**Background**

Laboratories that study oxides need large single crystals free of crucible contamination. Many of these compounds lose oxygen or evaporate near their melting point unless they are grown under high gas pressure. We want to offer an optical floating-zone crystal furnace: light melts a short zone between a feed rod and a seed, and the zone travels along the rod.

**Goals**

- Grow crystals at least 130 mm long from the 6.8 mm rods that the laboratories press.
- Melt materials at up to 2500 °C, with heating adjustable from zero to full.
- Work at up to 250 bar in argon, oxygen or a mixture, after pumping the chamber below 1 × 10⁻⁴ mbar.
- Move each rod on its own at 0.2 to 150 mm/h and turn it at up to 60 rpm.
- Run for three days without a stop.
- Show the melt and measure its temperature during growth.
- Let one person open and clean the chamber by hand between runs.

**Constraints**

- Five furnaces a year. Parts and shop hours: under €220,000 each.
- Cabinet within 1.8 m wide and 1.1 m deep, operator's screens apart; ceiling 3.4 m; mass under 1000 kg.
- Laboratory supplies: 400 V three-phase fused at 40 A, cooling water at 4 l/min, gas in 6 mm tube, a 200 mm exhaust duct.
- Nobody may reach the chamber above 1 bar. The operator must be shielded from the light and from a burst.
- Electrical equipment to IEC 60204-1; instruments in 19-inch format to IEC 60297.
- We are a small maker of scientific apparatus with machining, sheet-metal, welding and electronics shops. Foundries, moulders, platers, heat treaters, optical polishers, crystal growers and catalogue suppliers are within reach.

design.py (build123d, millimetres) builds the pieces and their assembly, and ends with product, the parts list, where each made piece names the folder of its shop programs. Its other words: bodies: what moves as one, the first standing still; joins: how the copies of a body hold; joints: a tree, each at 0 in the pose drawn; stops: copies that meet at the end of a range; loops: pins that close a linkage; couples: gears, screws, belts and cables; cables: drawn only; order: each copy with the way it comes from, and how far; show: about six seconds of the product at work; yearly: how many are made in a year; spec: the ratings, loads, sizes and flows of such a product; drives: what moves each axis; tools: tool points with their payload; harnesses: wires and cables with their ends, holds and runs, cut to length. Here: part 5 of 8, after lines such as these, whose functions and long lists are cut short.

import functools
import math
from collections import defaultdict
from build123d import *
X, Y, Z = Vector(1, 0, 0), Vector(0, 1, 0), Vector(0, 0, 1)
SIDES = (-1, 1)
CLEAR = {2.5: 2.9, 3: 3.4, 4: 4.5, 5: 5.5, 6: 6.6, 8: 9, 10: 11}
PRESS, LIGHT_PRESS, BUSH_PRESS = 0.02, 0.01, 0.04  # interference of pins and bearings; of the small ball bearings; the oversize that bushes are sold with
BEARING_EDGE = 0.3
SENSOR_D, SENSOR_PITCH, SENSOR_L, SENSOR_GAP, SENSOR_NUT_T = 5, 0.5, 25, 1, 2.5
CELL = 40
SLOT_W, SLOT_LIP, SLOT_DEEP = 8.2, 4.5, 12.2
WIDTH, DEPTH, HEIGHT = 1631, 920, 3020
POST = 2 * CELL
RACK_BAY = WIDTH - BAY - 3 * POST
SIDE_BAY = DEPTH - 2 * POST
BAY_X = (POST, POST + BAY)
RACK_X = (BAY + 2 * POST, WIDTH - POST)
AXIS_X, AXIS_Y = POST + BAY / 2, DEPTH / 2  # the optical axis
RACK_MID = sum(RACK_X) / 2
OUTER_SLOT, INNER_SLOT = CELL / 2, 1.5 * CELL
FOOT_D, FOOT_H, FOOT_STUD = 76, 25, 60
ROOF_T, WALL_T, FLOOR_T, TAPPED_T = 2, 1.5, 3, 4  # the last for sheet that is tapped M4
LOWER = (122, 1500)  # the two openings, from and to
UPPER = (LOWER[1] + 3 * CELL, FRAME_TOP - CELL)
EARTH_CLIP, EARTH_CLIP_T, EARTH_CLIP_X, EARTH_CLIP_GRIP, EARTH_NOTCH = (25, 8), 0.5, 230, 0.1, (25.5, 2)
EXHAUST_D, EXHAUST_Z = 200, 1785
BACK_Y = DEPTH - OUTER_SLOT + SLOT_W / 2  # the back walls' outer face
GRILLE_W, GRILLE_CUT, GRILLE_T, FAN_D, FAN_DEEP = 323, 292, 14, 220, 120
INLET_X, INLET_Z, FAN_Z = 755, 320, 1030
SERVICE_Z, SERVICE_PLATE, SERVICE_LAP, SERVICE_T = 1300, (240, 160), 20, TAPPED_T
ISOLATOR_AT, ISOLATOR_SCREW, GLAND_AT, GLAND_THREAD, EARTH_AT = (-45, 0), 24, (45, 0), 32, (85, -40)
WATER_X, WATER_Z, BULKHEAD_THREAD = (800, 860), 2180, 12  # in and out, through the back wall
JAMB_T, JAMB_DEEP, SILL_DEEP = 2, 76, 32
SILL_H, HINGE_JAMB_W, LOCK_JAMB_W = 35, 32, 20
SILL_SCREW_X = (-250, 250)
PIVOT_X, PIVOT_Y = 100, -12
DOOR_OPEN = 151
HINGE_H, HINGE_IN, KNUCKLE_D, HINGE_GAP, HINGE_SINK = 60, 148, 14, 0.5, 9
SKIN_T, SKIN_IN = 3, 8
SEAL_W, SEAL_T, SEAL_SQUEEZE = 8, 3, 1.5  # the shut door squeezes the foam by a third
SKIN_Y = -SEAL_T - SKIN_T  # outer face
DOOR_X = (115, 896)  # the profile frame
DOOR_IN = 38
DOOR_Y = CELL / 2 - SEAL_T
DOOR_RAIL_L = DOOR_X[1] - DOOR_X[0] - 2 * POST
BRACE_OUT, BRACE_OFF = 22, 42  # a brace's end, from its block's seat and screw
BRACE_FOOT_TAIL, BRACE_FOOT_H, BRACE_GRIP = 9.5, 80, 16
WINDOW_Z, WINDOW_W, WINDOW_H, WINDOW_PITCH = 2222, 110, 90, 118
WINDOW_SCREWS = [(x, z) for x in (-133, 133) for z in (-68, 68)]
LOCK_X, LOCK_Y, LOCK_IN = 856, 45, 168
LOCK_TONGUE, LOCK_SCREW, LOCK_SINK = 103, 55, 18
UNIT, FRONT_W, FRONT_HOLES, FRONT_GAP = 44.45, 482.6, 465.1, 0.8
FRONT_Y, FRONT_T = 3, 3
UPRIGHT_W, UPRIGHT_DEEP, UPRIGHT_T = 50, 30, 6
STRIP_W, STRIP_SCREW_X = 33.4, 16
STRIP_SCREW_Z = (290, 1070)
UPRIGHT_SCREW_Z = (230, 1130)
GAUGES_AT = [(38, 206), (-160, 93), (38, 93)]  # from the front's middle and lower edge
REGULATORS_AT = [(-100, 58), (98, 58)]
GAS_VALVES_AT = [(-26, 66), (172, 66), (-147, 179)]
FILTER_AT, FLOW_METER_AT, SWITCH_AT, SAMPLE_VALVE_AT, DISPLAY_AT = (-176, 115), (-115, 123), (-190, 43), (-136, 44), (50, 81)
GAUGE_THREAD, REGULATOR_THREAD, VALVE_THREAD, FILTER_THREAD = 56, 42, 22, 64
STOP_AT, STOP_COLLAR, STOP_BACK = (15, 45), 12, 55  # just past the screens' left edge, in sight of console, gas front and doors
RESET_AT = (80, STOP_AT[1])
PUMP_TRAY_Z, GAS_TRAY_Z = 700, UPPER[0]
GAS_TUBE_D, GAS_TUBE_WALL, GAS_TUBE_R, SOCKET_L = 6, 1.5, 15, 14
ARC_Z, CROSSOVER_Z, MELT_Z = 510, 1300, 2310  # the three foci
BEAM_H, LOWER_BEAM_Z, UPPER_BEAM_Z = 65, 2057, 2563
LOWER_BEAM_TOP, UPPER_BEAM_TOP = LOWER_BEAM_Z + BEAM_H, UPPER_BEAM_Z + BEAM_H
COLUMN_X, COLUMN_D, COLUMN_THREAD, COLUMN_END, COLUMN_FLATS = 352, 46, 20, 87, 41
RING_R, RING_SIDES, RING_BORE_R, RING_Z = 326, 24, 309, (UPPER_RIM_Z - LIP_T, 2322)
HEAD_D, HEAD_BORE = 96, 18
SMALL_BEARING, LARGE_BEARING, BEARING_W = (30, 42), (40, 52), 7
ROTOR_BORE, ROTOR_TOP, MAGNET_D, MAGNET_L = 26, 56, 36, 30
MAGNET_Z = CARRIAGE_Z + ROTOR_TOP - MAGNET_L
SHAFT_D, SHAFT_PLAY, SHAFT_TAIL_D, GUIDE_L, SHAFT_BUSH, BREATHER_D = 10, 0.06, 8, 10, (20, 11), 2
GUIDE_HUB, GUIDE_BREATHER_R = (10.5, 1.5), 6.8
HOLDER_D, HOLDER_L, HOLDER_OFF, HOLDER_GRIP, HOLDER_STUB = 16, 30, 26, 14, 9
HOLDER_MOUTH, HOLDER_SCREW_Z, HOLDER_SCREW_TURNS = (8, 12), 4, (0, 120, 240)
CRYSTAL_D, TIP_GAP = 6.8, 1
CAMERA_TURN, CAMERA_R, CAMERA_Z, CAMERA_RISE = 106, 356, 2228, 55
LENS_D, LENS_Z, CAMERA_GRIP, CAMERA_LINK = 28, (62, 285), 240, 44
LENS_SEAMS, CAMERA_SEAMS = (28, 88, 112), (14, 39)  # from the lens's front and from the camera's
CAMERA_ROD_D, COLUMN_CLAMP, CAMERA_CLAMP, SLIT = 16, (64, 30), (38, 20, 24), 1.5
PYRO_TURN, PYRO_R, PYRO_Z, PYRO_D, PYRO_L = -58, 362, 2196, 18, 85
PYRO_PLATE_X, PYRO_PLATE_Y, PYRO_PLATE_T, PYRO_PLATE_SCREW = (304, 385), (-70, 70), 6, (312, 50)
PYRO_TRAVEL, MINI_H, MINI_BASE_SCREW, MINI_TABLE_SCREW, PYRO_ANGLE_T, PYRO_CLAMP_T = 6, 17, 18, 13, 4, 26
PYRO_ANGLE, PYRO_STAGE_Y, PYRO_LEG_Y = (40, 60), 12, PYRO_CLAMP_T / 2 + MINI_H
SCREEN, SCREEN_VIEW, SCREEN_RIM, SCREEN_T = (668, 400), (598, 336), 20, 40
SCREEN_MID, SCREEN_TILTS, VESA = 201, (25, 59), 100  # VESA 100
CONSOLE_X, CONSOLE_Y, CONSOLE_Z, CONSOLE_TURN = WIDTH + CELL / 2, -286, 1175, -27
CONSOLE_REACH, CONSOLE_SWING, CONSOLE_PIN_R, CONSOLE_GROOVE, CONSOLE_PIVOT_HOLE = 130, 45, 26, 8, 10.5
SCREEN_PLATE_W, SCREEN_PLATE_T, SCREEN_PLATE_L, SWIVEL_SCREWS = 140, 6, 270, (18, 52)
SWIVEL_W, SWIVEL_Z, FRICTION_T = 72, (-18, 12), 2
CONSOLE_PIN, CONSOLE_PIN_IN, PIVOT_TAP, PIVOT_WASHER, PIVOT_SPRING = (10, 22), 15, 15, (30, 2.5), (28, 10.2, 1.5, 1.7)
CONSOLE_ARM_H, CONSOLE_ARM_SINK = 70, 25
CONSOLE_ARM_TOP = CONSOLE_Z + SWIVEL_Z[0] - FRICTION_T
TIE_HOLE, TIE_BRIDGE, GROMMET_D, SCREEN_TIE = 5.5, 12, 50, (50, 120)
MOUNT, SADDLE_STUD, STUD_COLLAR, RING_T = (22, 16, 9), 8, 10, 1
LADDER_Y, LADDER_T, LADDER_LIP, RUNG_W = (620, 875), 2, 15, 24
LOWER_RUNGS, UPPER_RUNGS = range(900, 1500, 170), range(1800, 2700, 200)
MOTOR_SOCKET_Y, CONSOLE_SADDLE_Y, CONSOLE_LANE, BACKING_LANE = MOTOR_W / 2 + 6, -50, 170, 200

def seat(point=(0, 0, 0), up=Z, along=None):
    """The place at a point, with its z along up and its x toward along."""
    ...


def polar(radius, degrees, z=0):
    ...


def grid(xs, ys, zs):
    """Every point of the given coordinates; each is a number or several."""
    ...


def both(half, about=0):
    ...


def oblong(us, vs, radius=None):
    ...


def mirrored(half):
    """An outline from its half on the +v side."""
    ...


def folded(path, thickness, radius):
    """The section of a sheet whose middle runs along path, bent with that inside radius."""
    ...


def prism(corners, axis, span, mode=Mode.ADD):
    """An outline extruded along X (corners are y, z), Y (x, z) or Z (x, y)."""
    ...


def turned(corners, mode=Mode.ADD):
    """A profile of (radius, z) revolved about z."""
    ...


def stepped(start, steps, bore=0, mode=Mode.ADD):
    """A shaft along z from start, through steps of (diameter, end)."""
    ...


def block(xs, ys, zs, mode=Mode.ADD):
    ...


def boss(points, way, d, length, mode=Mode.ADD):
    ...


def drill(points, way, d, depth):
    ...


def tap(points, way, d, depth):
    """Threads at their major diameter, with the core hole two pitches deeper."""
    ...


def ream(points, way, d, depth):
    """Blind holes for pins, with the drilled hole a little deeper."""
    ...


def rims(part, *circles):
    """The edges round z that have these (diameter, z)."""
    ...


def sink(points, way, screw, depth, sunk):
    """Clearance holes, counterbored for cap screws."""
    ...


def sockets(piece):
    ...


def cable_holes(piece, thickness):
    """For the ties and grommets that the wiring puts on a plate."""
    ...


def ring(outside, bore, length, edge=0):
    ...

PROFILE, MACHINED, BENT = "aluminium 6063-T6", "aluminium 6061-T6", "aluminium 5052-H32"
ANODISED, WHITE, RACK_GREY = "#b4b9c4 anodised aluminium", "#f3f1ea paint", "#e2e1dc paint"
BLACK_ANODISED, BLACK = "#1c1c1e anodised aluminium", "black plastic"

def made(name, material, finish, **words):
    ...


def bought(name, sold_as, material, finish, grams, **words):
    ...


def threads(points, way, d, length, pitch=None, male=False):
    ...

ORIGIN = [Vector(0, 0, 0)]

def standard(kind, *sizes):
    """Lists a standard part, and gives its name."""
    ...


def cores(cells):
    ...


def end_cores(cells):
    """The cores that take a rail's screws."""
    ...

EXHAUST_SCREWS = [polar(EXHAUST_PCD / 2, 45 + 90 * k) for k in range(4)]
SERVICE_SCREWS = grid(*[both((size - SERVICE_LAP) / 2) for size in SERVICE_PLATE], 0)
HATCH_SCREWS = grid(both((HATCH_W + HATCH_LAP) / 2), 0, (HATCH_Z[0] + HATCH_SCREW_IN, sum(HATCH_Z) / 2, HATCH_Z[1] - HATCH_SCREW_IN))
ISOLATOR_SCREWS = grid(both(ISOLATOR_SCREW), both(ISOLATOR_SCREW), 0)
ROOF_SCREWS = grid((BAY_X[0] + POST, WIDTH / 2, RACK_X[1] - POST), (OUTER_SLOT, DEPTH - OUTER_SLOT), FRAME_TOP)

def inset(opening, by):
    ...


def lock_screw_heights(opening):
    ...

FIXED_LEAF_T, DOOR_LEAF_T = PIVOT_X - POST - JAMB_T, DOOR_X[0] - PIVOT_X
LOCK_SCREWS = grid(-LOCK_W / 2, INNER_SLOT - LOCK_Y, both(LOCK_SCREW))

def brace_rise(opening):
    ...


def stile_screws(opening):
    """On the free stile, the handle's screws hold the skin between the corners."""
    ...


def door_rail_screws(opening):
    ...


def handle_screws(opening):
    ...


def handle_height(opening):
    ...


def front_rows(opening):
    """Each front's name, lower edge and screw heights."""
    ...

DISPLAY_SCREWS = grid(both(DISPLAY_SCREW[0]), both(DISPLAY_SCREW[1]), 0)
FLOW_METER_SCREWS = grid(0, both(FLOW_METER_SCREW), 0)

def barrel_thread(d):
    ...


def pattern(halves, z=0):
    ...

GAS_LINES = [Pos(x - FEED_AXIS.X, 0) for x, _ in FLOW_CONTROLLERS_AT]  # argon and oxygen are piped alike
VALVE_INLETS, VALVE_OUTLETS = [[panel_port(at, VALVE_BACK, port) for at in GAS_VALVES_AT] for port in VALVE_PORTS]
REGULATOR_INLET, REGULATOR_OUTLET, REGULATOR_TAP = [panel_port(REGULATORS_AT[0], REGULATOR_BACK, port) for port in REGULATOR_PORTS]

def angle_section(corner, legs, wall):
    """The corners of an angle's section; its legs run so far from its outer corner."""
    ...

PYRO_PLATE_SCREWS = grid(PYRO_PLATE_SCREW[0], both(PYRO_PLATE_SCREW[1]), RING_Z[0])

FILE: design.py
@bought("Small bearing outer", "thin section bearing 30 x 42 x 7, radial, C3, 2.9 kN", "bearing steel", "ground steel", 14)
def make_small_bearing_outer():
    return ring(SMALL_BEARING[1], SMALL_BEARING[0] + 4.3, BEARING_W, BEARING_EDGE)


@bought("Small bearing inner", "thin section bearing 30 x 42 x 7, radial, C3, 2.9 kN", "bearing steel", "ground steel", 11)
def make_small_bearing_inner():
    return ring(SMALL_BEARING[0] + 4.2, SMALL_BEARING[0], BEARING_W, BEARING_EDGE)


@bought("Large bearing outer", "thin section bearing 40 x 52 x 7, radial, C3, 3.4 kN", "bearing steel", "ground steel", 18)
def make_large_bearing_outer():
    return ring(LARGE_BEARING[1], LARGE_BEARING[0] + 4.3, BEARING_W, BEARING_EDGE)


@bought("Large bearing inner", "thin section bearing 40 x 52 x 7, radial, C3, 3.4 kN", "bearing steel", "ground steel", 14)
def make_large_bearing_inner():
    return ring(LARGE_BEARING[0] + 4.2, LARGE_BEARING[0], BEARING_W, BEARING_EDGE)


@bought("Outer magnet", "multipole ring magnet 36 x 26 x 30, NdFeB grade 42SH, for 150 C", "magnet NdFeB", "nickel", 110)
def make_outer_magnet():
    return ring(MAGNET_D, ROTOR_BORE, MAGNET_L, BEARING_EDGE)


@bought("Inner magnet", "multipole ring magnet 17 x 8 x 30, SmCo, sealed in nickel alloy K-500", "magnet SmCo", "stainless", 43)
def make_inner_magnet():
    return ring(HEAD_BORE - 1, SHAFT_TAIL_D + 0.05, MAGNET_L)


@made("Shaft guide", "bronze CuSn12", "bronze")
def make_shaft_guide():
    """Its hubs keep magnet and nut off the six breathers: the gas passes through these and round the magnet, by 19 mm2 at the least."""
    hub, high = GUIDE_HUB
    with BuildPart() as part:
        stepped(0, [(hub, high), (HEAD_BORE - 0.05, GUIDE_L - high), (hub, GUIDE_L)], SHAFT_TAIL_D + 0.02)
        drill([polar(GUIDE_BREATHER_R, 60 * k) for k in range(6)], Z, BREATHER_D, GUIDE_L)
    return part.part


@made("Shaft bush", "bronze CuSn12", "bronze")
def make_shaft_bush():  # pressed in, it leaves the shaft 0.045 of play, and 0.04 when 100 K warmer
    with BuildPart() as part:
        stepped(0, [(SHAFT_BUSH[0] + PRESS, SHAFT_BUSH[1])], SHAFT_D)
        drill([polar(7.5, 60 * k) for k in range(6)], Z, BREATHER_D, SHAFT_BUSH[1])  # the gas passes
    return part.part


def pull_shaft(melt):
    """From the holder, near the melt, to the magnet in the tube."""
    shoulder = melt + HOLDER_OFF + HOLDER_L
    with BuildPart() as part:
        stepped(shoulder - HOLDER_STUB, [(6, shoulder - 2), (4.6, shoulder), (SHAFT_D - SHAFT_PLAY, MAGNET_Z - GUIDE_L), (SHAFT_TAIL_D, MAGNET_Z + MAGNET_L + GUIDE_L + 8)])
        chamfer(part.edges().group_by(Axis.Z)[0] + part.edges().group_by(Axis.Z)[-1], 0.6)
    return part.part


FEED_MELT, SEED_MELT = MELT_Z - UPPER_BEAM_TOP, LOWER_BEAM_Z - MELT_Z  # the melt, as each drive sees it


def stub_thread(melt):
    return threads([(0, 0, melt + HOLDER_OFF + HOLDER_L - HOLDER_STUB)], Z, 6, HOLDER_STUB - 2, male=True)


@made("Feed shaft", "nickel alloy K-500", "ground steel", threads=stub_thread(FEED_MELT))
def make_feed_shaft():
    return pull_shaft(FEED_MELT)


@made("Seed shaft", "nickel alloy K-500", "ground steel", threads=stub_thread(SEED_MELT))
def make_seed_shaft():
    return pull_shaft(SEED_MELT)


@made("Rod holder", "nickel alloy 400", "stainless", threads=threads([(0, 0, HOLDER_L)], -Z, 6, HOLDER_STUB + 1))
def make_rod_holder():  # rods of 9.8 take a holder of their own
    """The rod's foot sits in a short seat; three screws tilt it until its tip runs true."""
    with BuildPart() as part:
        stepped(0, [(HOLDER_D, HOLDER_L)])
        chamfer(part.edges().filter_by(GeomType.CIRCLE), 1)
        stepped(0, [HOLDER_MOUTH, (CRYSTAL_D + 0.1, HOLDER_GRIP), (5, HOLDER_L - HOLDER_STUB - 1), (6, HOLDER_L)], mode=Mode.SUBTRACT)
        for turn in HOLDER_SCREW_TURNS:
            drill([Z * HOLDER_SCREW_Z], polar(1, turn), 3, HOLDER_D / 2)
    return part.part


@bought("Oxide rod", "sintered oxide rod 6.8 x 39.5", "ceramic", "#2b2b2e plastic", 9)
def make_oxide_rod():  # the work: feed rod and seed, screwed fast in their holders
    with BuildPart() as part:
        stepped(TIP_GAP / 2 - HOLDER_OFF, [(CRYSTAL_D, HOLDER_GRIP)])
    return part.part


@bought("Limit sensor", "inductive sensor M5 x 25, 1.5 mm on all metals, PNP 24 V, for 140 C, with lead", "stainless steel", "stainless", 4, threads=threads(ORIGIN, -Z, SENSOR_D, SENSOR_L - 5, SENSOR_PITCH, male=True))
def make_limit_sensor():
    with BuildPart() as part:
        stepped(-SENSOR_L, [(4, 5 - SENSOR_L), (SENSOR_D, 0)])
    return part.part


# ---- Camera and pyrometer
# The lens is rolled in its clamp until the prism looks up under the mirror's rim, straight at the melt.
CAMERA_RANGE, CAMERA_LEAN = math.hypot(CAMERA_R, MELT_Z - CAMERA_Z), Rot(CAMERA_RISE - 90, 0, 0)
CAMERA_ROLL = Rot(0, 0, math.degrees(math.asin((MELT_Z - CAMERA_Z) / CAMERA_RANGE / math.cos(math.radians(CAMERA_RISE)))))
CAMERA = Pos(Z * MELT_Z + (CAMERA_LEAN * CAMERA_ROLL * Pos(CAMERA_RANGE, 0)).position) * CAMERA_LEAN
CAMERA_ROD_AT = (CAMERA * Pos(0, CAMERA_LINK, CAMERA_GRIP)).position
CAMERA_COLUMN = polar(COLUMN_X, 180 - CAMERA_TURN, CAMERA_ROD_AT.Z)
CAMERA_ROD_OFF = CAMERA_ROD_AT.Y - CAMERA_COLUMN.Y
COLUMN_CLAMP_SCREWS = [(Vector(COLUMN_CLAMP[0] / 2, COLUMN_D / 2 + 10, 0), X), (Vector(0, CAMERA_ROD_OFF - CAMERA_ROD_D / 2 - 7, COLUMN_CLAMP[1] / 2), Z)]
CAMERA_CLAMP_SCREWS = [(Vector(CAMERA_CLAMP[0] / 2, -LENS_D / 2 - 7, 0), X), (Vector(0, CAMERA_LINK + CAMERA_ROD_D / 2 + 6, CAMERA_CLAMP[2] / 2), Z)]


def pinch_holes(screws, d):
    """Clear as far as the slit, tapped beyond it."""
    for point, up in screws:
        drill([point], -up, CLEAR[d], point.dot(up))
        drill([point], -up, d, 2 * point.dot(up))


@made("Column clamp", MACHINED, "aluminium")
def make_column_clamp():
    (wide, high), ends = COLUMN_CLAMP, (CAMERA_ROD_OFF - 23, COLUMN_D / 2 + 18)
    with BuildPart() as part:
        prism(oblong(both(wide / 2), ends, 2), Z, both(high / 2))
        Hole(COLUMN_D / 2)
        drill([(-wide / 2, CAMERA_ROD_OFF, 0)], X, CAMERA_ROD_D, wide)
        block(both(SLIT / 2), (0, ends[1]), both(high / 2), Mode.SUBTRACT)
        block(both(wide / 2), (ends[0], CAMERA_ROD_OFF), both(SLIT / 2), Mode.SUBTRACT)
        pinch_holes(COLUMN_CLAMP_SCREWS, 6)
    return part.part


@made("Camera rod", "stainless steel 304", "stainless")
def make_camera_rod():
    return ring(CAMERA_ROD_D, 0, math.ceil(CAMERA_ROD_AT.X - CAMERA_COLUMN.X + (COLUMN_CLAMP[0] + CAMERA_CLAMP[1]) / 2))


@made("Camera clamp", MACHINED, "aluminium")
def make_camera_clamp():
    (wide, narrow, high), ends = CAMERA_CLAMP, (-LENS_D / 2 - 14, CAMERA_LINK + 20)
    with BuildPart() as part:
        prism([(x, y, radius) for y, x, radius in mirrored([(ends[0], wide / 2, 2), (14, wide / 2, 8), (30, narrow / 2, 8), (ends[1], narrow / 2, 2)])], Z, both(high / 2))
        Hole(LENS_D / 2)
        drill([(-narrow / 2, CAMERA_LINK, 0)], X, CAMERA_ROD_D, narrow)
        block(both(SLIT / 2), (ends[0], 0), both(high / 2), Mode.SUBTRACT)
        block(both(wide / 2), (CAMERA_LINK, ends[1]), both(SLIT / 2), Mode.SUBTRACT)
        pinch_holes(CAMERA_CLAMP_SCREWS, 5)
    return part.part


@bought("Camera lens", "telecentric lens tube 28 x 223, C mount", "aluminium", BLACK_ANODISED, 220,
        threads=threads([(0, 0, LENS_Z[1])], Z, 25.4, 4, 0.794, male=True) + threads([(0, 0, LENS_Z[0])], -Z, 25.4, 4, 0.794, male=True))
def make_camera_lens():
    with BuildPart() as part:
        stepped(LENS_Z[0] - 4, [(25.4, LENS_Z[0]), (LENS_D + 2, LENS_Z[0] + 35), (LENS_D + 5, LENS_Z[0] + 100), (LENS_D, LENS_Z[1]), (25.4, LENS_Z[1] + 4)], 20)
        chamfer(rims(part, (LENS_D + 5, LENS_Z[0] + 35), (LENS_D + 5, LENS_Z[0] + 100)), 1)
        for z, d in zip(LENS_SEAMS, (LENS_D + 2, LENS_D + 5, LENS_D)):
            stepped(LENS_Z[0] + z, [(d + 1, LENS_Z[0] + z + 1)], d - 1, Mode.SUBTRACT)
    return part.part


@bought("Camera filter head", "filter stack with 90 degree prism, C mount", "aluminium", "aluminium", 160, threads=threads([(0, 0, LENS_Z[0])], -Z, 25.4, 5, 0.794))
def make_camera_filter_head():
    with BuildPart() as part:
        prism([(-14, -14), (-8, -14), (14, 8), (14, 18), (-14, 18)], Y, both(14))
        stepped(18, [(46, 24), (44, 25), (46, 30), (44, 31), (46, 36), (44, 37), (46, LENS_Z[0])])
        drill([(-14, 0, 0)], X, 18, 2)
        block((14, 23), both(SLIT), (LENS_Z[0] - 12, LENS_Z[0]), Mode.SUBTRACT)  # the slit of its locking ring, and the screw across it
        drill([(18, 5, LENS_Z[0] - 6)], Y, 7, 20)
        boss([(18, -SLIT, LENS_Z[0] - 6)], Y, 3, 2 * SLIT)
        boss([(18, 5, LENS_Z[0] - 6)], Y, 5.5, 3)
        drill([(0, 0, LENS_Z[0])], -Z, 25.4, 5)
    return part.part


@bought("Camera body", "CCD camera 29 x 29 x 42, C mount, power over Ethernet, 3 W", "aluminium", "grey paint", 90, threads=threads([(0, 0, LENS_Z[1])], Z, 25.4, 5, 0.794))
def make_camera_body():
    with BuildPart() as part:
        stepped(LENS_Z[1], [(28.5, LENS_Z[1] + 10)])
        prism(oblong(both(14.5), both(14.5), 2), Z, (LENS_Z[1] + 10, LENS_Z[1] + 42))
        seams = [LENS_Z[1] + z for z in CAMERA_SEAMS]
        for z in seams:
            with BuildSketch(Plane.XY.offset(z)):
                Rectangle(30, 30)
                RectangleRounded(28, 28, 1.5, mode=Mode.SUBTRACT)
            extrude(amount=0.5, mode=Mode.SUBTRACT)
        for side in SIDES:
            block((side * 14, side * 15), both(9), inset(seams, 4), Mode.SUBTRACT)  # sunk panels
        drill(grid(both(10), 14.5, inset(seams, 4)), -Y, 2, 3)
        sockets("Camera body")
        drill([(0, 0, LENS_Z[1])], Z, 25.4, 5)
    return part.part


MINI_STAGE = "miniature linear actuator, dovetail stage 30 wide with stepper motor, 12 travel, 20 N, 24 V 0.4 A"
MINI_BASE_SCREWS, MINI_TABLE_SCREWS = grid(both(MINI_BASE_SCREW), 0, 0), grid(both(MINI_TABLE_SCREW), 0, MINI_H)
PYRO_ACROSS = seat((PYRO_R, PYRO_STAGE_Y, RING_Z[0] - PYRO_PLATE_T), -Z, Y)
PYRO_UP = seat((PYRO_R, PYRO_LEG_Y, PYRO_Z), -Y, Z)
PYRO_SIGHT = seat((PYRO_R, 0, PYRO_Z), (-PYRO_R, 0, MELT_Z - PYRO_Z), -Y)


@bought("Mini stage base", MINI_STAGE, "aluminium", "#8d8e8a anodised aluminium", 75, threads=threads(MINI_BASE_SCREWS, Z, 3, 6))
def make_mini_stage_base():
    with BuildPart() as part:
        block(both(25), both(15), (0, 10))
        prism([(-5, 10), (5, 10), (6.5, 12), (-6.5, 12)], X, both(25))
        prism(oblong(both(10), (0.5, MINI_H - 1), 3), X, (-53, -25))  # motor
        drill(MINI_BASE_SCREWS, Z, 3, 6)
    return part.part


@bought("Mini stage table", MINI_STAGE, "aluminium", "#8d8e8a anodised aluminium", 18, threads=threads(MINI_TABLE_SCREWS, -Z, 3, 4.5))
def make_mini_stage_table():
    with BuildPart() as part:
        block(both(17), both(15), (10.05, MINI_H))
        prism([(-5.05, 10), (5.05, 10), (6.6, 12.05), (-6.6, 12.05)], X, both(17), Mode.SUBTRACT)
        drill(MINI_TABLE_SCREWS, -Z, 3, 4.5)
    return part.part


@made("Pyrometer plate", MACHINED, "#a2a5a0 anodised aluminium")
def make_pyrometer_plate():
    with BuildPart() as part:
        prism(oblong(PYRO_PLATE_X, PYRO_PLATE_Y, 5), Z, (RING_Z[0] - PYRO_PLATE_T, RING_Z[0]))
        drill(PYRO_PLATE_SCREWS, -Z, CLEAR[5], PYRO_PLATE_T)
        with Locations(PYRO_ACROSS):
            drill(MINI_BASE_SCREWS, -Z, CLEAR[3], PYRO_PLATE_T)
    return part.part


@made("Pyrometer angle", MACHINED, "#8d8e8a anodised aluminium")
def make_pyrometer_angle():
    top, back = RING_Z[0] - PYRO_PLATE_T - MINI_H, PYRO_LEG_Y + PYRO_ANGLE_T
    with BuildPart() as part:
        prism(angle_section((back, top), [-leg for leg in PYRO_ANGLE], PYRO_ANGLE_T), X, (PYRO_R - 15, PYRO_R + 28))
        with Locations(PYRO_ACROSS):
            drill(MINI_TABLE_SCREWS, Z, CLEAR[3], PYRO_ANGLE_T)
        with Locations(PYRO_UP):
            drill(MINI_BASE_SCREWS, -Z, CLEAR[3], PYRO_ANGLE_T)
    return part.part


@made("Pyrometer clamp", MACHINED, "#8d8e8a anodised aluminium")
def make_pyrometer_clamp():
    with BuildPart() as part:
        block(both(12, PYRO_R), both(PYRO_CLAMP_T / 2), both(18, PYRO_Z))
        with Locations(PYRO_SIGHT):
            Cylinder(PYRO_D / 2 + 0.05, PYRO_L, mode=Mode.SUBTRACT)
            drill(ORIGIN, X, 4, PYRO_CLAMP_T / 2)
        with Locations(PYRO_UP):
            drill(MINI_TABLE_SCREWS, Z, CLEAR[3], PYRO_CLAMP_T)
    return part.part


@bought("Pyrometer head", "two-colour pyrometer 18 x 85 with USB lead, 800 to 3000 C", "brass", "brass", 110)
def make_pyrometer_head():
    with BuildPart() as part:
        stepped(-PYRO_L / 2, [(8, 10 - PYRO_L / 2), (PYRO_D, PYRO_L / 2)])
        drill([(0, 0, PYRO_L / 2)], -Z, 13, 5)
    return part.part


# ---- Console
SCREENS = [Rot(90 - tilt, 0, 0) * Pos(0, side * SCREEN_MID) for tilt, side in zip(SCREEN_TILTS, (1, -1))]  # upper, lower
VESA_SCREWS = pattern((VESA / 2, VESA / 2), -SCREEN_T)
SCREEN_TIES = grid(SCREEN_TIE[0], both(SCREEN_TIE[1]), -SCREEN_T - SCREEN_PLATE_T)
SWIVEL_HOLES = grid(both(20), [d - SCREEN_MID for d in SWIVEL_SCREWS], -SCREEN_T)
CONSOLE_ARM_Z = CONSOLE_ARM_TOP - CONSOLE_ARM_H / 2
CONSOLE_ARM_SCREWS = grid(WIDTH, (OUTER_SLOT, INNER_SLOT), both(22, CONSOLE_ARM_Z))
CONSOLE_SADDLE = Vector(WIDTH + CELL, CONSOLE_SADDLE_Y, CONSOLE_ARM_Z)
MONITOR = "27 inch touch monitor, VESA 100, 230 V 35 W"
STOP_STATION = "emergency stop button 40 for a 22 mm hole, yellow collar 60, 2 NC, turn to release"


@bought("Monitor case", MONITOR, "ABS", "#232220 plastic", 5600, threads=threads(VESA_SCREWS, Z, 4, 10))
def make_monitor_case():
    with BuildPart() as part:
        prism(oblong(both(SCREEN[0] / 2), both(SCREEN[1] / 2), 12), Z, (-SCREEN_RIM, 0))
        fillet(part.edges().group_by(Axis.Z)[0], 8)
        with BuildSketch(Plane.XY.offset(-SCREEN_RIM)):
            RectangleRounded(520, 270, 50)
        with BuildSketch(Plane.XY.offset(-SCREEN_T)):
            RectangleRounded(380, 190, 30)
        loft()
        block(both(SCREEN_VIEW[0] / 2 + 1), both(SCREEN_VIEW[1] / 2 + 1), (-2, 0), Mode.SUBTRACT)
        drill(VESA_SCREWS, Z, 4, 10)
        sockets("Monitor case")
    return part.part


@bought("Monitor screen", MONITOR, "glass", "white plastic", 1000)
def make_monitor_screen():
    with BuildPart() as part:
        block(both(SCREEN_VIEW[0] / 2), both(SCREEN_VIEW[1] / 2), (-2, 0))
    return part.part


def behind_screen(screen, along, depth):
    """(y, z) of a point so far from the seam along a screen, and so deep behind its face."""
    point = (SCREENS[screen] * Pos(0, (along - SCREEN_MID) * (-1 if screen else 1), -depth)).position
    return (point.Y, point.Z)


@made("Screen plate", "mild steel S235", "black paint")
def make_screen_plate():
    depth = SCREEN_T + SCREEN_PLATE_T / 2
    knee = -depth * math.tan(math.radians((SCREEN_TILTS[1] - SCREEN_TILTS[0]) / 2))
    with BuildPart() as part:
        path = [behind_screen(0, SCREEN_PLATE_L, depth), behind_screen(0, knee, depth), behind_screen(1, SCREEN_PLATE_L, depth)]
        prism(folded(path, SCREEN_PLATE_T, 8), X, both(SCREEN_PLATE_W / 2))
        with Locations(*SCREENS):
            drill(VESA_SCREWS, -Z, CLEAR[4], SCREEN_PLATE_T)
        with Locations(SCREENS[0]):
            drill(SWIVEL_HOLES, -Z, CLEAR[6], SCREEN_PLATE_T)
        for place, at in zip(SCREENS, SCREEN_TIES):
            with Locations(place):
                drill([at + X * x for x in both(TIE_BRIDGE / 2)], Z, TIE_HOLE, SCREEN_PLATE_T)
    return part.part


@made("Console swivel", MACHINED, BLACK_ANODISED)
def make_console_swivel():
    (low, high), back = SWIVEL_Z, CONSOLE_REACH + SWIVEL_W / 2
    foot, top = [behind_screen(0, along, SCREEN_T + SCREEN_PLATE_T) for along in (4, SWIVEL_SCREWS[1] + 14)]
    ends = (90 - CONSOLE_TURN - CONSOLE_SWING, 90 - CONSOLE_TURN)
    with BuildPart() as part:
        prism([(foot[0], low), (back, low), (back, high), (CONSOLE_REACH - 28, high, 10), (top[0] + 18, top[1]), top, foot], X, both(SWIVEL_W / 2))
        with Locations(SCREENS[0]):
            tap(SWIVEL_HOLES, -Z, 6, SCREEN_PLATE_T + 14)
        drill([(0, CONSOLE_REACH, low)], Z, CONSOLE_PIVOT_HOLE, high - low)
        with BuildSketch(Plane((0, CONSOLE_REACH, low))):
            SlotArc(Edge.make_three_point_arc(*[polar(CONSOLE_PIN_R, angle) for angle in (ends[0], sum(ends) / 2, ends[1])]), CONSOLE_PIN[0] + 0.1)
        extrude(amount=CONSOLE_GROOVE, dir=Z, mode=Mode.SUBTRACT)
    return part.part


@made("Console arm", MACHINED, ANODISED)
def make_console_arm():
    with BuildPart() as part:
        prism(oblong((WIDTH, WIDTH + CELL), (CONSOLE_Y - CELL / 2, POST), 3), Z, both(CONSOLE_ARM_H / 2, CONSOLE_ARM_Z))
        sink([p + X * CELL for p in CONSOLE_ARM_SCREWS], -X, 6, CELL, CONSOLE_ARM_SINK)
        with Locations((CONSOLE_X, CONSOLE_Y, CONSOLE_ARM_TOP)):
            drill(ORIGIN, -Z, CONSOLE_PIVOT_HOLE, CONSOLE_ARM_H - PIVOT_TAP)
            drill(ORIGIN, -Z, 10, CONSOLE_ARM_H)
        ream([(CONSOLE_X, CONSOLE_Y + CONSOLE_PIN_R, CONSOLE_ARM_TOP)], -Z, CONSOLE_PIN[0] - PRESS, CONSOLE_PIN_IN)
        tap([CONSOLE_SADDLE], -X, 5, 10)
    return part.part


@made("Friction washer", "acetal (POM)", BLACK)
def make_friction_washer():
    return ring(CELL, CONSOLE_PIVOT_HOLE, FRICTION_T)


@bought("Pivot washer", "large plain washer ISO 7093 for M10, 30 x 2.5", "steel", "zinc steel", 12)
def make_pivot_washer():
    return ring(PIVOT_WASHER[0], CONSOLE_PIVOT_HOLE, PIVOT_WASHER[1])


@bought("Pivot spring", "disc spring 28 x 10.2 x 1.5, free height 2.2", "spring steel", "blackened steel", 6.3)
def make_pivot_spring():  # as fitted it presses with 3.4 kN, for 17 N m of friction
    outside, bore, thick, high = PIVOT_SPRING
    with BuildPart() as part:
        turned([(bore / 2, high), (bore / 2, high - thick), (outside / 2, 0), (outside / 2, thick)])
    return part.part


@bought("Stop station", STOP_STATION, "PC", "yellow plastic", 45, threads=barrel_thread(VALVE_THREAD))
def make_stop_station():
    with BuildPart() as part:
        stepped(10 - STOP_BACK, [(VALVE_THREAD - 2, -14), (VALVE_THREAD, 0), (60, 2), (30, STOP_COLLAR)])
        drill([Z * STOP_COLLAR], -Z, 16.1, 20)
        sockets("Stop station")
    return part.part


@bought("Reset button", "piezo push button 28 for a 22 mm hole, 1 NO, 24 V, plug M12", "aluminium", "#1f56b5 anodised aluminium", 35, threads=barrel_thread(VALVE_THREAD))
def make_reset_button():
    with BuildPart() as part:
        stepped(10 - STOP_BACK, [(VALVE_THREAD - 2, -14), (VALVE_THREAD, 0), (28, 3)])
        chamfer(part.edges().group_by(Axis.Z)[-1], 1.5)
        drill([Z * 3], -Z, 16, 0.5)
        sockets("Reset button")
    return part.part


@bought("Stop button", STOP_STATION, "PA6", "red plastic", 18)
def make_stop_button():
    with BuildPart() as part:
        turned([(0, -3), (8, -3), (8, 19), (20, 22), (20, 32, 5), (0, 32)])
    return part.part


# ---- What holds the cables
def grommet(panel):
    with BuildPart() as part:
        stepped(-panel - 2.2, [(GROMMET_D + 8, -panel), (GROMMET_D, 0), (GROMMET_D + 8, 2.2)], GROMMET_D - 8)
    return part.part


@bought("Grommet", "rubber grommet for a 50 mm hole, 50 x 42, 1.5 mm panel", "rubber", "black rubber", 9, flexible=True)
def make_grommet():
    return grommet(WALL_T)


@bought("Tray grommet", "rubber grommet for a 50 mm hole, 50 x 42, 3 mm panel", "rubber", "black rubber", 10, flexible=True)
def make_tray_grommet():
    return grommet(FLOOR_T)


def tie_bridge():
    """The bundle lies on it along x; the tie goes through under it."""
    long, wide, high = MOUNT
    prism(oblong(both(long / 2), both(wide / 2), 3), Z, (0, high))
    block(both(3), both(wide / 2), (high - 4, high - 2), Mode.SUBTRACT)


@bought("Tie mount", "push-in cable tie mount for slot 8", "PA6", BLACK, 4)
def make_tie_mount():
    with BuildPart() as part:
        tie_bridge()
        for side in SIDES:
            barb = [(0, 0), (0, -SLOT_LIP), (0.4, -SLOT_LIP), (-0.4, -SLOT_LIP - 3), (-0.9, -SLOT_LIP - 3), (-0.9, 0)]
            prism([(side * (SLOT_W / 2 + y), z) for y, z in barb], X, both(8))
    return part.part


@bought("Tie saddle", "screw-in cable tie mount with M5 stud, heat-stabilised", "PA66", BLACK, 4, threads=threads(ORIGIN, -Z, 5, SADDLE_STUD, male=True))
def make_tie_saddle():
    with BuildPart() as part:
        tie_bridge()
        boss(ORIGIN, -Z, 5, SADDLE_STUD)
    return part.part


def ladder_screws(rungs):
    return grid(RACK_X[0], DEPTH - INNER_SLOT, inset((rungs[0], rungs[-1]), 60))


def ladder(piece, rungs):
    (front, back), x = LADDER_Y, RACK_X[0] + LADDER_T / 2
    with BuildPart() as part:
        prism(folded([(x, back), (x, front), (x + LADDER_LIP, front)], LADDER_T, LADDER_T), Z, inset((rungs[0], rungs[-1]), -RUNG_W / 2))
        for window in zip(rungs, rungs[1:]):
            prism(oblong((front + LADDER_LIP, DEPTH - POST), inset(window, RUNG_W / 2), 5), X, both(LADDER_T, x), Mode.SUBTRACT)
        drill(ladder_screws(rungs), X, CLEAR[6], LADDER_T)
        cable_holes(piece, LADDER_T)
    return part.part


@made("Lower ladder", "galvanised steel DX51D", "zinc steel")
def make_lower_ladder():
    return ladder("Lower ladder", LOWER_RUNGS)


@made("Upper ladder", "galvanised steel DX51D", "zinc steel")
def make_upper_ladder():
    return ladder("Upper ladder", UPPER_RUNGS)


# ---- Where each copy stands, what it moves with, and how it gets there
AT, BODIES, JOINS = defaultdict(list), defaultdict(list), []
JOINTS, STOPS, COUPLES, LOOPS, DRIVES = [], [], [], [], []
GROUPS = []


def numbers(vector):
    return [round(v, 6) + 0.0 for v in vector]

class Bench:
    """A sub-assembly: its steps in order. Places and ways are given from its base."""

    def __init__(self, base=Location(), body="frame", steps=None):
        self.base, self.body, self.steps = base, body, [] if steps is None else steps

    def at(self, place=Location(), body=None):
        """The same steps, from another base or for another body."""
        return Bench(self.base * place, body or self.body, self.steps)

    def aside(self, place=Location(), body=None):
        """A group that is built first and put in as one."""
        return Bench(self.base * place, body or self.body)

    def point(self, point=(0, 0, 0)):
        return numbers((self.base * Pos(Vector(point))).position)

    def way(self, way):
        return numbers((self.base * Pos(Vector(way))).position - self.base.position)

    def lay(self, piece, place=Location(), body=None):
        AT[piece].append(self.base * place)
        name = f"{piece}-{len(AT[piece])}"
        BODIES[body or self.body].append(name)
        return name

    def step(self, names, *moves, **words):
        """moves lead from the place outward."""
        if len(moves) == 1:
            words = {"from": self.way(moves[0].normalized()), "travel": round(moves[0].length, 1), **words}
        elif moves:
            words = {"path": [self.way(move) for move in moves], **words}
        self.steps.append({"put": names, **words})
        return names

    def put(self, piece, place=Location(), *moves, **words):
        return self.step([self.lay(piece, place)], *moves, **words)[0]

    def unit(self, pieces, place, *moves):
        """The parts of a bought unit; one that moves is given as (piece, body)."""
        return self.step([self.lay(p, place) if isinstance(p, str) else self.lay(p[0], place, p[1]) for p in pieces], *moves)

    def bring(self, name, group, *moves, **words):
        GROUPS.append(name)
        name = f"{name} {GROUPS.count(name)}"
        self.steps.append({"group": name, "steps": group.steps})
        self.step(["@" + name], *moves, **words)

    def screws(self, kind, d, length, points, up, lift=0, sunk=0):
        """Screws whose heads bear at lift above the points, sunk so far in their holes."""
        piece = standard(kind, d, length)
        return self.step([self.lay(piece, seat(Vector(p) + up * lift, up)) for p in points], up * (length + sunk + 2))

    def nuts(self, d, points, up, travel):
        return self.step([self.lay(standard("Nut", d), seat(p, up)) for p in points], up * travel)

    def hammer_nuts(self, points, up, along):
        """Dropped into the slot that runs along, under points of the profile's face, and turned."""
        for p in points:
            self.put("Hammer nut", seat(Vector(p) - up * SLOT_LIP, up, along), up * 15, turn={"at": self.point(p), "axis": self.way(up), "angle": 90})

    def rail(self, piece, cells, start, way, length, high, *moves, ends=(0, 1)):
        """A rail with button screws in its cores, whose heads slide in the slots of its two neighbours."""
        group = self.aside(seat(start, way, high.cross(way)))
        name = group.put(piece)
        for end in ends:
            group.screws("Button screw", 8, 20, grid(0, end_cores(cells), end * length), Z if end else -Z, SLOT_LIP)
        self.bring(piece.lower(), group, *moves)
        return name

    def joint(self, name, kind, on, moves, at, axis, span=None, **words):
        JOINTS.append({"name": name, "type": kind, "on": on, "moves": moves, "at": self.point(at), "axis": self.way(axis), **({"range": list(span)} if span else {}), **words})


def join(first, second, how):
    JOINS.append([first, second, how])


def stop(joint, at, first, second):
    STOPS.append({"joint": joint, "at": at, "between": [first, second]})


def down_to(z):
    """The way down from above the posts."""
    return Z * (HEIGHT + 100 - z)


POSTS = grid((CELL, BAY_X[1] + CELL, WIDTH - CELL), (CELL, DEPTH - CELL), 0)


def fit_posts(shop):
    for p in POSTS:
        group = shop.aside(Pos(p))
        group.put("Post")
        group.put("Levelling foot", Location(), -Z * (FOOT_STUD + 5))
        shop.bring("post", group, Z * 100)


def fit_slot_covers(shop):
    """They hide the key holes of the front posts, once all rails are tight."""
    for p in POSTS[::2]:
        for x in cores(2):
            join(shop.put("Slot cover", Pos(p.X + x, 0), -Y * 20), f"Post-{POSTS.index(p) + 1}", "clamp")


def fit_cross_rails(shop, piece, cells, bay, slot, z):
    return [shop.rail(piece, cells, (bay[0], y, z), X, bay[1] - bay[0], Z, down_to(z)) for y in (slot, DEPTH - slot)]


def fit_side_rails(shop, piece, cells, xs, z):
    return [shop.rail(piece, cells, (x, POST, z), Y, SIDE_BAY, Z, down_to(z)) for x in xs]


WALL_X = (OUTER_SLOT, RACK_X[0] - OUTER_SLOT, WIDTH - OUTER_SLOT)
BEARER_X = (INNER_SLOT, RACK_X[0] - INNER_SLOT)


def fit_rails(shop, level, cells, z):
    """Gives those that walls stand in: the three sides' and the two at the back."""
    backs = [fit_cross_rails(shop, f"{name} {level}rail", cells, bay, OUTER_SLOT, z)[1] for name, bay in (("Bay", BAY_X), ("Rack", RACK_X))]
    return fit_side_rails(shop, f"Side {level}rail", cells, WALL_X, z) + backs


def fit_wall(shop, piece, place, opening, sill):
    """A clip on its lower edge holds it in the rail's slot and earths it to the frame."""
    panel = shop.aside(place)
    sheet, clip = panel.put(piece), panel.put("Earth clip", Pos(EARTH_CLIP_X, 0, opening[0]), -Z * 15)
    shop.bring("wall", panel, down_to(opening[0]))
    join(clip, sheet, "clamp")
    join(clip, sill, "snap")


def fit_walls(shop, level, opening, rails):
    side = f"{level} side wall"
    for piece, x, turn, sill in zip((side, f"{level} partition", "Console wall" if opening is LOWER else side), WALL_X, (-90, 90, 90), rails):
        fit_wall(shop, piece, Pos(x, AXIS_Y) * Rot(0, 0, turn), opening, sill)
    for piece, x, sill in zip(("back wall", "rack wall"), (AXIS_X, RACK_MID), rails[-2:]):
        fit_wall(shop, f"{level} {piece}", Pos(x, DEPTH - OUTER_SLOT) * Rot(0, 0, 180), opening, sill)
    if opening is LOWER:
        join(shop.put("Inlet filter", seat((INLET_X, BACK_Y, INLET_Z), Y), Y * 40), "Lower back wall-1", "snap")


def fit_rack_back(shop):
    """It goes on once the rack is wired."""
    back = shop.at(Pos(RACK_MID, BACK_Y))
    panel = back.aside()
    sheet = panel.put("Rack back panel")
    for piece, z in (("Inlet filter", INLET_Z), ("Rack fan", FAN_Z)):
        join(panel.put(piece, seat((0, WALL_T, z), Y), Y * (FAN_DEEP + 20)), sheet, "snap")
    back.bring("rack back", panel, Y * (FAN_DEEP + 40))
    back.step([back.lay("Panel screw", seat(p + Y * WALL_T, Y)) for p in HATCH_SCREWS], Y * 30)


def fit_service_plate(shop):
    back = shop.at(seat((RACK_MID, BACK_Y + SERVICE_T, SERVICE_Z), Y, -X))
    plate = back.aside()
    plate.put("Service plate")
    switch = plate.at(Pos(*ISOLATOR_AT))
    body = switch.put("Isolator body", Location(), -Z * 20)
    switch.put("Isolator plate", Location(), Z * 20)
    switch.screws("Button screw", 4, 20, ISOLATOR_SCREWS, Z, 6)
    knob = switch.at(body="isolator").put("Isolator knob", Location(), Z * 40)
    switch.joint("isolator", "hinge", "frame", "isolator", (0, 0, 0), -Z, (0, 90), holds_by=[knob, body])
    plate.put("Mains gland", Pos(*GLAND_AT), Z * 40)
    plate.put("Gland nut", seat((*GLAND_AT, -SERVICE_T), -Z), -Z * 60)
    back.bring("service plate", plate, Z * 80)
    back.screws("Button screw", 4, 6, SERVICE_SCREWS, -Z, SERVICE_T + WALL_T)


def fit_bulkhead(bench, point, wall):
    name = bench.put("Bulkhead union", seat(point, Y), Y * 40)
    bench.put("Bulkhead nut", seat(point - Y * wall, -Y), -Y * 70)
    return name


def swage(tube, *fittings):
    """The ferrules of compression ends grip the tube."""
    for fitting in fittings:
        join(tube, fitting, "crimp")


def fit_roof(shop):
    _, outlet = [fit_bulkhead(shop, p, WALL_T) for p in grid(WATER_X, BACK_Y, WATER_Z)]
    swage(shop.put("Flow switch", seat((WATER_X[1], BACK_Y - 32 + SOCKET_L, WATER_Z), -Y, -Z), -Y * 20, Z * 900), outlet)
    back = shop.at(seat((AXIS_X, BACK_Y, EXHAUST_Z), Y))
    back.put("Exhaust flange", Location(), Z * 50)
    back.screws("Button screw", 6, 12, EXHAUST_SCREWS, -Z, WALL_T)
    fit_rails(shop, "", 1, UPPER[1] + OUTER_SLOT)
    shop.hammer_nuts(ROOF_SCREWS, Z, X)
    shop.put("Roof", Location(), Z * 50)
    shop.screws("Button screw", 6, 12, ROOF_SCREWS, Z, ROOF_T)


def fit_jambs(shop, level, opening):
    for z, up in zip(opening, (Z, -Z)):
        points = grid([AXIS_X + x for x in SILL_SCREW_X], OUTER_SLOT, z)
        shop.hammer_nuts(points, up, X)
        shop.put("Sill", seat((AXIS_X, 0, z), up.cross(Y), up), -Y * 100)
        shop.screws("Button screw", 6, 12, points, up, JAMB_T, SILL_H)
    shop.hammer_nuts(grid(BAY_X[0], (OUTER_SLOT, INNER_SLOT), inset(opening, HINGE_IN)), X, Z)
    shop.hammer_nuts(grid(BAY_X[1], INNER_SLOT, lock_screw_heights(opening)), -X, Z)
    shop.put(f"{level} hinge jamb", Pos(BAY_X[0], 0), -Y * 100)
    shop.put(f"{level} lock jamb", Pos(BAY_X[1], 0), -Y * 100)
    for z, turn in zip(inset(opening, LOCK_IN), (180, 0)):
        lock = shop.at(Pos(LOCK_X, LOCK_Y, z))
        lock.put("Lock spacer", Location(), -X * 40, -Y * 150)
        lock.unit(["Door lock", "Door lock release"], Rot(0, turn, 0), -Y * 150)
        lock.screws("Cap screw", 6, 80, LOCK_SCREWS, -X, -LOCK_SINK, LOCK_SINK)


def fit_door(shop, level, opening):
    body, middle, rise = f"{level.lower()} door", sum(opening) / 2, brace_rise(opening)
    door = shop.aside(Pos(PIVOT_X, PIVOT_Y) * Rot(0, 0, -DOOR_OPEN) * Pos(-PIVOT_X, -PIVOT_Y), body)
    inner = inset(DOOR_X, POST)
    door.put(f"{level} stile", Pos(DOOR_X[0] + CELL, DOOR_Y) * Rot(0, 0, 90))
    for z, out in zip(inset(opening, DOOR_IN + OUTER_SLOT), (-Z, Z)):
        door.rail("Door rail", 1, (inner[0], DOOR_Y, z), X, DOOR_RAIL_L, Z, out * 60)
    door.put(f"{level} stile", Pos(DOOR_X[1] - CELL, DOOR_Y) * Rot(0, 0, 90), Z * (opening[1] - opening[0]))
    apex = Vector(inner[1], DOOR_Y, middle)
    seats = [(apex, -X, Z)]
    braces = door.aside()
    braces.put("Brace apex", seat(apex, -X, Z))
    for side in SIDES:
        start, way = apex + Vector(-BRACE_OUT, 0, side * BRACE_OFF), Vector(-1, 0, side).normalized()
        end = start + Vector(-rise, 0, side * rise)
        seats.append((end + Vector(-BRACE_OFF, 0, side * BRACE_OUT), Z * -side, X))
        braces.put(f"{level} brace", seat(start, way, Y), way * 30)
        braces.screws("Cap screw", 8, 25, [start], -way, 10, 30)
        braces.put("Brace foot", seat(*seats[-1]), way * 30)
        braces.screws("Cap screw", 8, 25, [end], way, 10, 30)
    for point, up, along in seats:
        door.hammer_nuts([point], up, along)
    door.bring("braces", braces, Y * 60)
    for point, up, along in seats:
        door.screws("Cap screw", 6, 25, [point], up, BRACE_GRIP, BRACE_FOOT_H)
    door.hammer_nuts([p + Y * SKIN_T for p in stile_screws(opening) + handle_screws(opening)], -Y, Z)
    door.hammer_nuts([p + Y * SKIN_T for p in door_rail_screws(opening)], -Y, X)
    sheet = door.put(f"{level} door skin", Location(), -Y * 30)
    door.screws("Button screw", 6, 12, stile_screws(opening) + door_rail_screws(opening), -Y)
    door.put("Door handle", seat((DOOR_X[1] - INNER_SLOT, SKIN_Y, handle_height(opening)), -Y), -Y * 30)
    door.screws("Button screw", 6, 16, handle_screws(opening), -Y, JAMB_T)
    for piece in ("door seal", "hinge seal"):
        join(door.put(f"{level} {piece}", Location(), Y * 60), sheet, "glue")
    if opening is UPPER:
        window = door.aside(seat((AXIS_X, -SEAL_T, WINDOW_Z), Y))
        frame = window.put("Window frame")
        for x in both(WINDOW_PITCH / 2):
            join(window.put("Window pane", Pos(x, 0), -Z * 20), frame, "glue")  # silicone
        door.bring("window", window, Y * 60)
        door.screws("Button screw", 6, 12, [(AXIS_X + x, SKIN_Y, WINDOW_Z + z) for x, z in WINDOW_SCREWS], -Y)
    for z in inset(opening, LOCK_IN - LOCK_TONGUE):
        tongue = door.at(Pos(LOCK_X, DOOR_Y + CELL / 2, z))
        tongue.put("Lock tongue", Location(), Y * 30)
        tongue.screws("Button screw", 4, 8, grid(cores(2), 3, 0), Y)
    for z in inset(opening, HINGE_IN):
        points, pivot = grid(DOOR_X[0], DOOR_Y, both(HINGE_H / 4, z)), Pos(PIVOT_X, PIVOT_Y, z)
        door.hammer_nuts(points, -X, Z)
        leaves = door.step([door.lay("Hinge door leaf", pivot), shop.lay("Hinge fixed leaf", pivot)], -X * 120)
        door.screws("Cap screw", 6, 16, points, -X, DOOR_LEAF_T - HINGE_SINK, HINGE_SINK)
    shop.bring(body, door, -Y * 200)
    shop.screws("Cap screw", 6, 20, grid(PIVOT_X, (OUTER_SLOT, INNER_SLOT), inset(opening, HINGE_IN)), X, -HINGE_SINK, HINGE_SINK + HINGE_JAMB_W)
    shop.joint(body, "hinge", "frame", body, (PIVOT_X, PIVOT_Y, middle), Z, (0, DOOR_OPEN), holds_by="hand")
    stop(body, 0, *leaves)
    stop(body, DOOR_OPEN, f"{level} door seal-1", f"Sill-{len(AT['Sill'])}")


def fit_instrument(panel, pieces, at, nut):
    names = panel.unit(pieces, Pos(*at), Z * 100)
    panel.put(nut, seat((*at, -FRONT_T), -Z), -Z * 100)
    if len(names) == 2:
        join(*names, "glue")  # one unit as sold


def fit_valve(panel, pieces, at, nut, name):
    body = panel.put(pieces[0], Pos(*at), -Z * 100)
    panel.put(nut, Pos(*at), Z * 40)
    knob = panel.at(body=name).put(pieces[1], Pos(*at), Z * 60)
    panel.joint(name, "hinge", "frame", name, at, Z, holds_by=[knob, body])  # it makes several turns between stops inside the unit


def fit_gas_front(panel):
    for at in GAUGES_AT:
        fit_instrument(panel, ["Gauge case", "Gauge dial"], at, "Gauge nut")
    for at, gas in zip(REGULATORS_AT, ("argon", "oxygen")):
        fit_valve(panel, ["Regulator body", "Regulator knob"], at, "Regulator nut", f"{gas} regulator")
    for at, line in zip(GAS_VALVES_AT, ("argon", "oxygen", "vent")):
        fit_valve(panel, ["Gas valve body", "Gas valve handle"], at, "Panel nut", f"{line} valve")
    tray = Bench(Pos(RACK_MID, AXIS_Y, GAS_TRAY_Z), steps=panel.steps)
    for k, line in enumerate(GAS_LINES, 1):
        swage(tray.put("Valve link", line, Y * 90), f"Gas valve body-{k}", f"Regulator body-{k}")
        swage(tray.put("Gauge link", line, Y * 90), f"Gauge case-{k + 1}", f"Regulator body-{k}")


def fit_meter_front(panel):
    fit_instrument(panel, ["Sample filter case", "Sample filter disc"], FILTER_AT, "Filter nut")
    fit_instrument(panel, ["Meter switch"], SWITCH_AT, "Panel nut")
    fit_valve(panel, ["Sample valve body", "Sample valve knob"], SAMPLE_VALVE_AT, "Panel nut", "sample valve")
    for pieces, at, points in ((["Flow meter"], FLOW_METER_AT, FLOW_METER_SCREWS), (["Oxygen meter", "Oxygen meter display"], DISPLAY_AT, DISPLAY_SCREWS)):
        names = panel.unit(pieces, Pos(*at), Z * 180)
        panel.at(Pos(*at)).screws("Button screw", 4, 8, points, -Z, FRONT_T)
    join(*names, "glue")  # one unit as sold


def fit_stop_front(panel):
    button = panel.unit(["Stop station", ("Stop button", "stop button")], Pos(*STOP_AT), Z * 70)
    panel.put("Panel nut", seat((*STOP_AT, -FRONT_T), -Z), -Z * 70)
    panel.joint("stop button", "slide", "frame", "stop button", (*STOP_AT, STOP_COLLAR), -Z, (0, 5), holds_by=button[::-1])
    fit_instrument(panel, ["Reset button"], RESET_AT, "Panel nut")


FITTED_FRONTS = {"Gas front": fit_gas_front, "Meter front": fit_meter_front, "Stop front": fit_stop_front}


def fit_rack_fronts(shop, level, opening):
    rack = shop.at(Pos(RACK_MID, 0))
    for side, hand in zip(SIDES, ("left", "right")):
        post = side * RACK_BAY / 2
        points = grid(post, OUTER_SLOT, [opening[0] + z for z in UPRIGHT_SCREW_Z])
        rack.hammer_nuts(points, X * -side, Z)
        rack.put(f"{level} {hand} upright", Location(), -Y * 60)
        rack.screws("Button screw", 6, 16, points, X * -side, UPRIGHT_T, UPRIGHT_W)
        rack.put(f"{level} rack strip", seat((post, FRONT_Y + FRONT_T / 2, 0), Z, X * -side), -Y * 30)
        rack.screws("Button screw", 6, 10, grid(post - side * STRIP_SCREW_X, FRONT_Y, [opening[0] + z for z in STRIP_SCREW_Z]), -Y)
    for piece, z, heights in front_rows(opening):
        place = seat((0, FRONT_Y, z), -Y)
        if piece in FITTED_FRONTS:
            panel = rack.aside(place)
            panel.put(piece)
            FITTED_FRONTS[piece](panel)
            rack.bring(piece.lower(), panel, -Y * 180)
        else:
            rack.put(piece, place, -Y * 60)
        rack.screws("Button screw", 6, 10, grid(both(FRONT_HOLES / 2), FRONT_Y, heights), -Y)


AXIS = Pos(AXIS_X, AXIS_Y)


def follow(follower, driver, first, second, **words):
    COUPLES.append({"follows": follower, "drive": driver, "between": [first, second], **words})


def drive(joint, motor, rated, speed):
    """No axis has a brake: what could fall hangs on a screw that locks itself."""
    DRIVES.append({"joint": joint, "by": list(motor), "rated": rated, "peak": rated, "speed": speed, "brake": False})


def set_screw(bench, d, length, tip, up=X):
    """Like every screw on a turning part outside the gas, it is set with thread locker."""
    bench.screws("Set screw", d, length, [tip], up, length, 10)
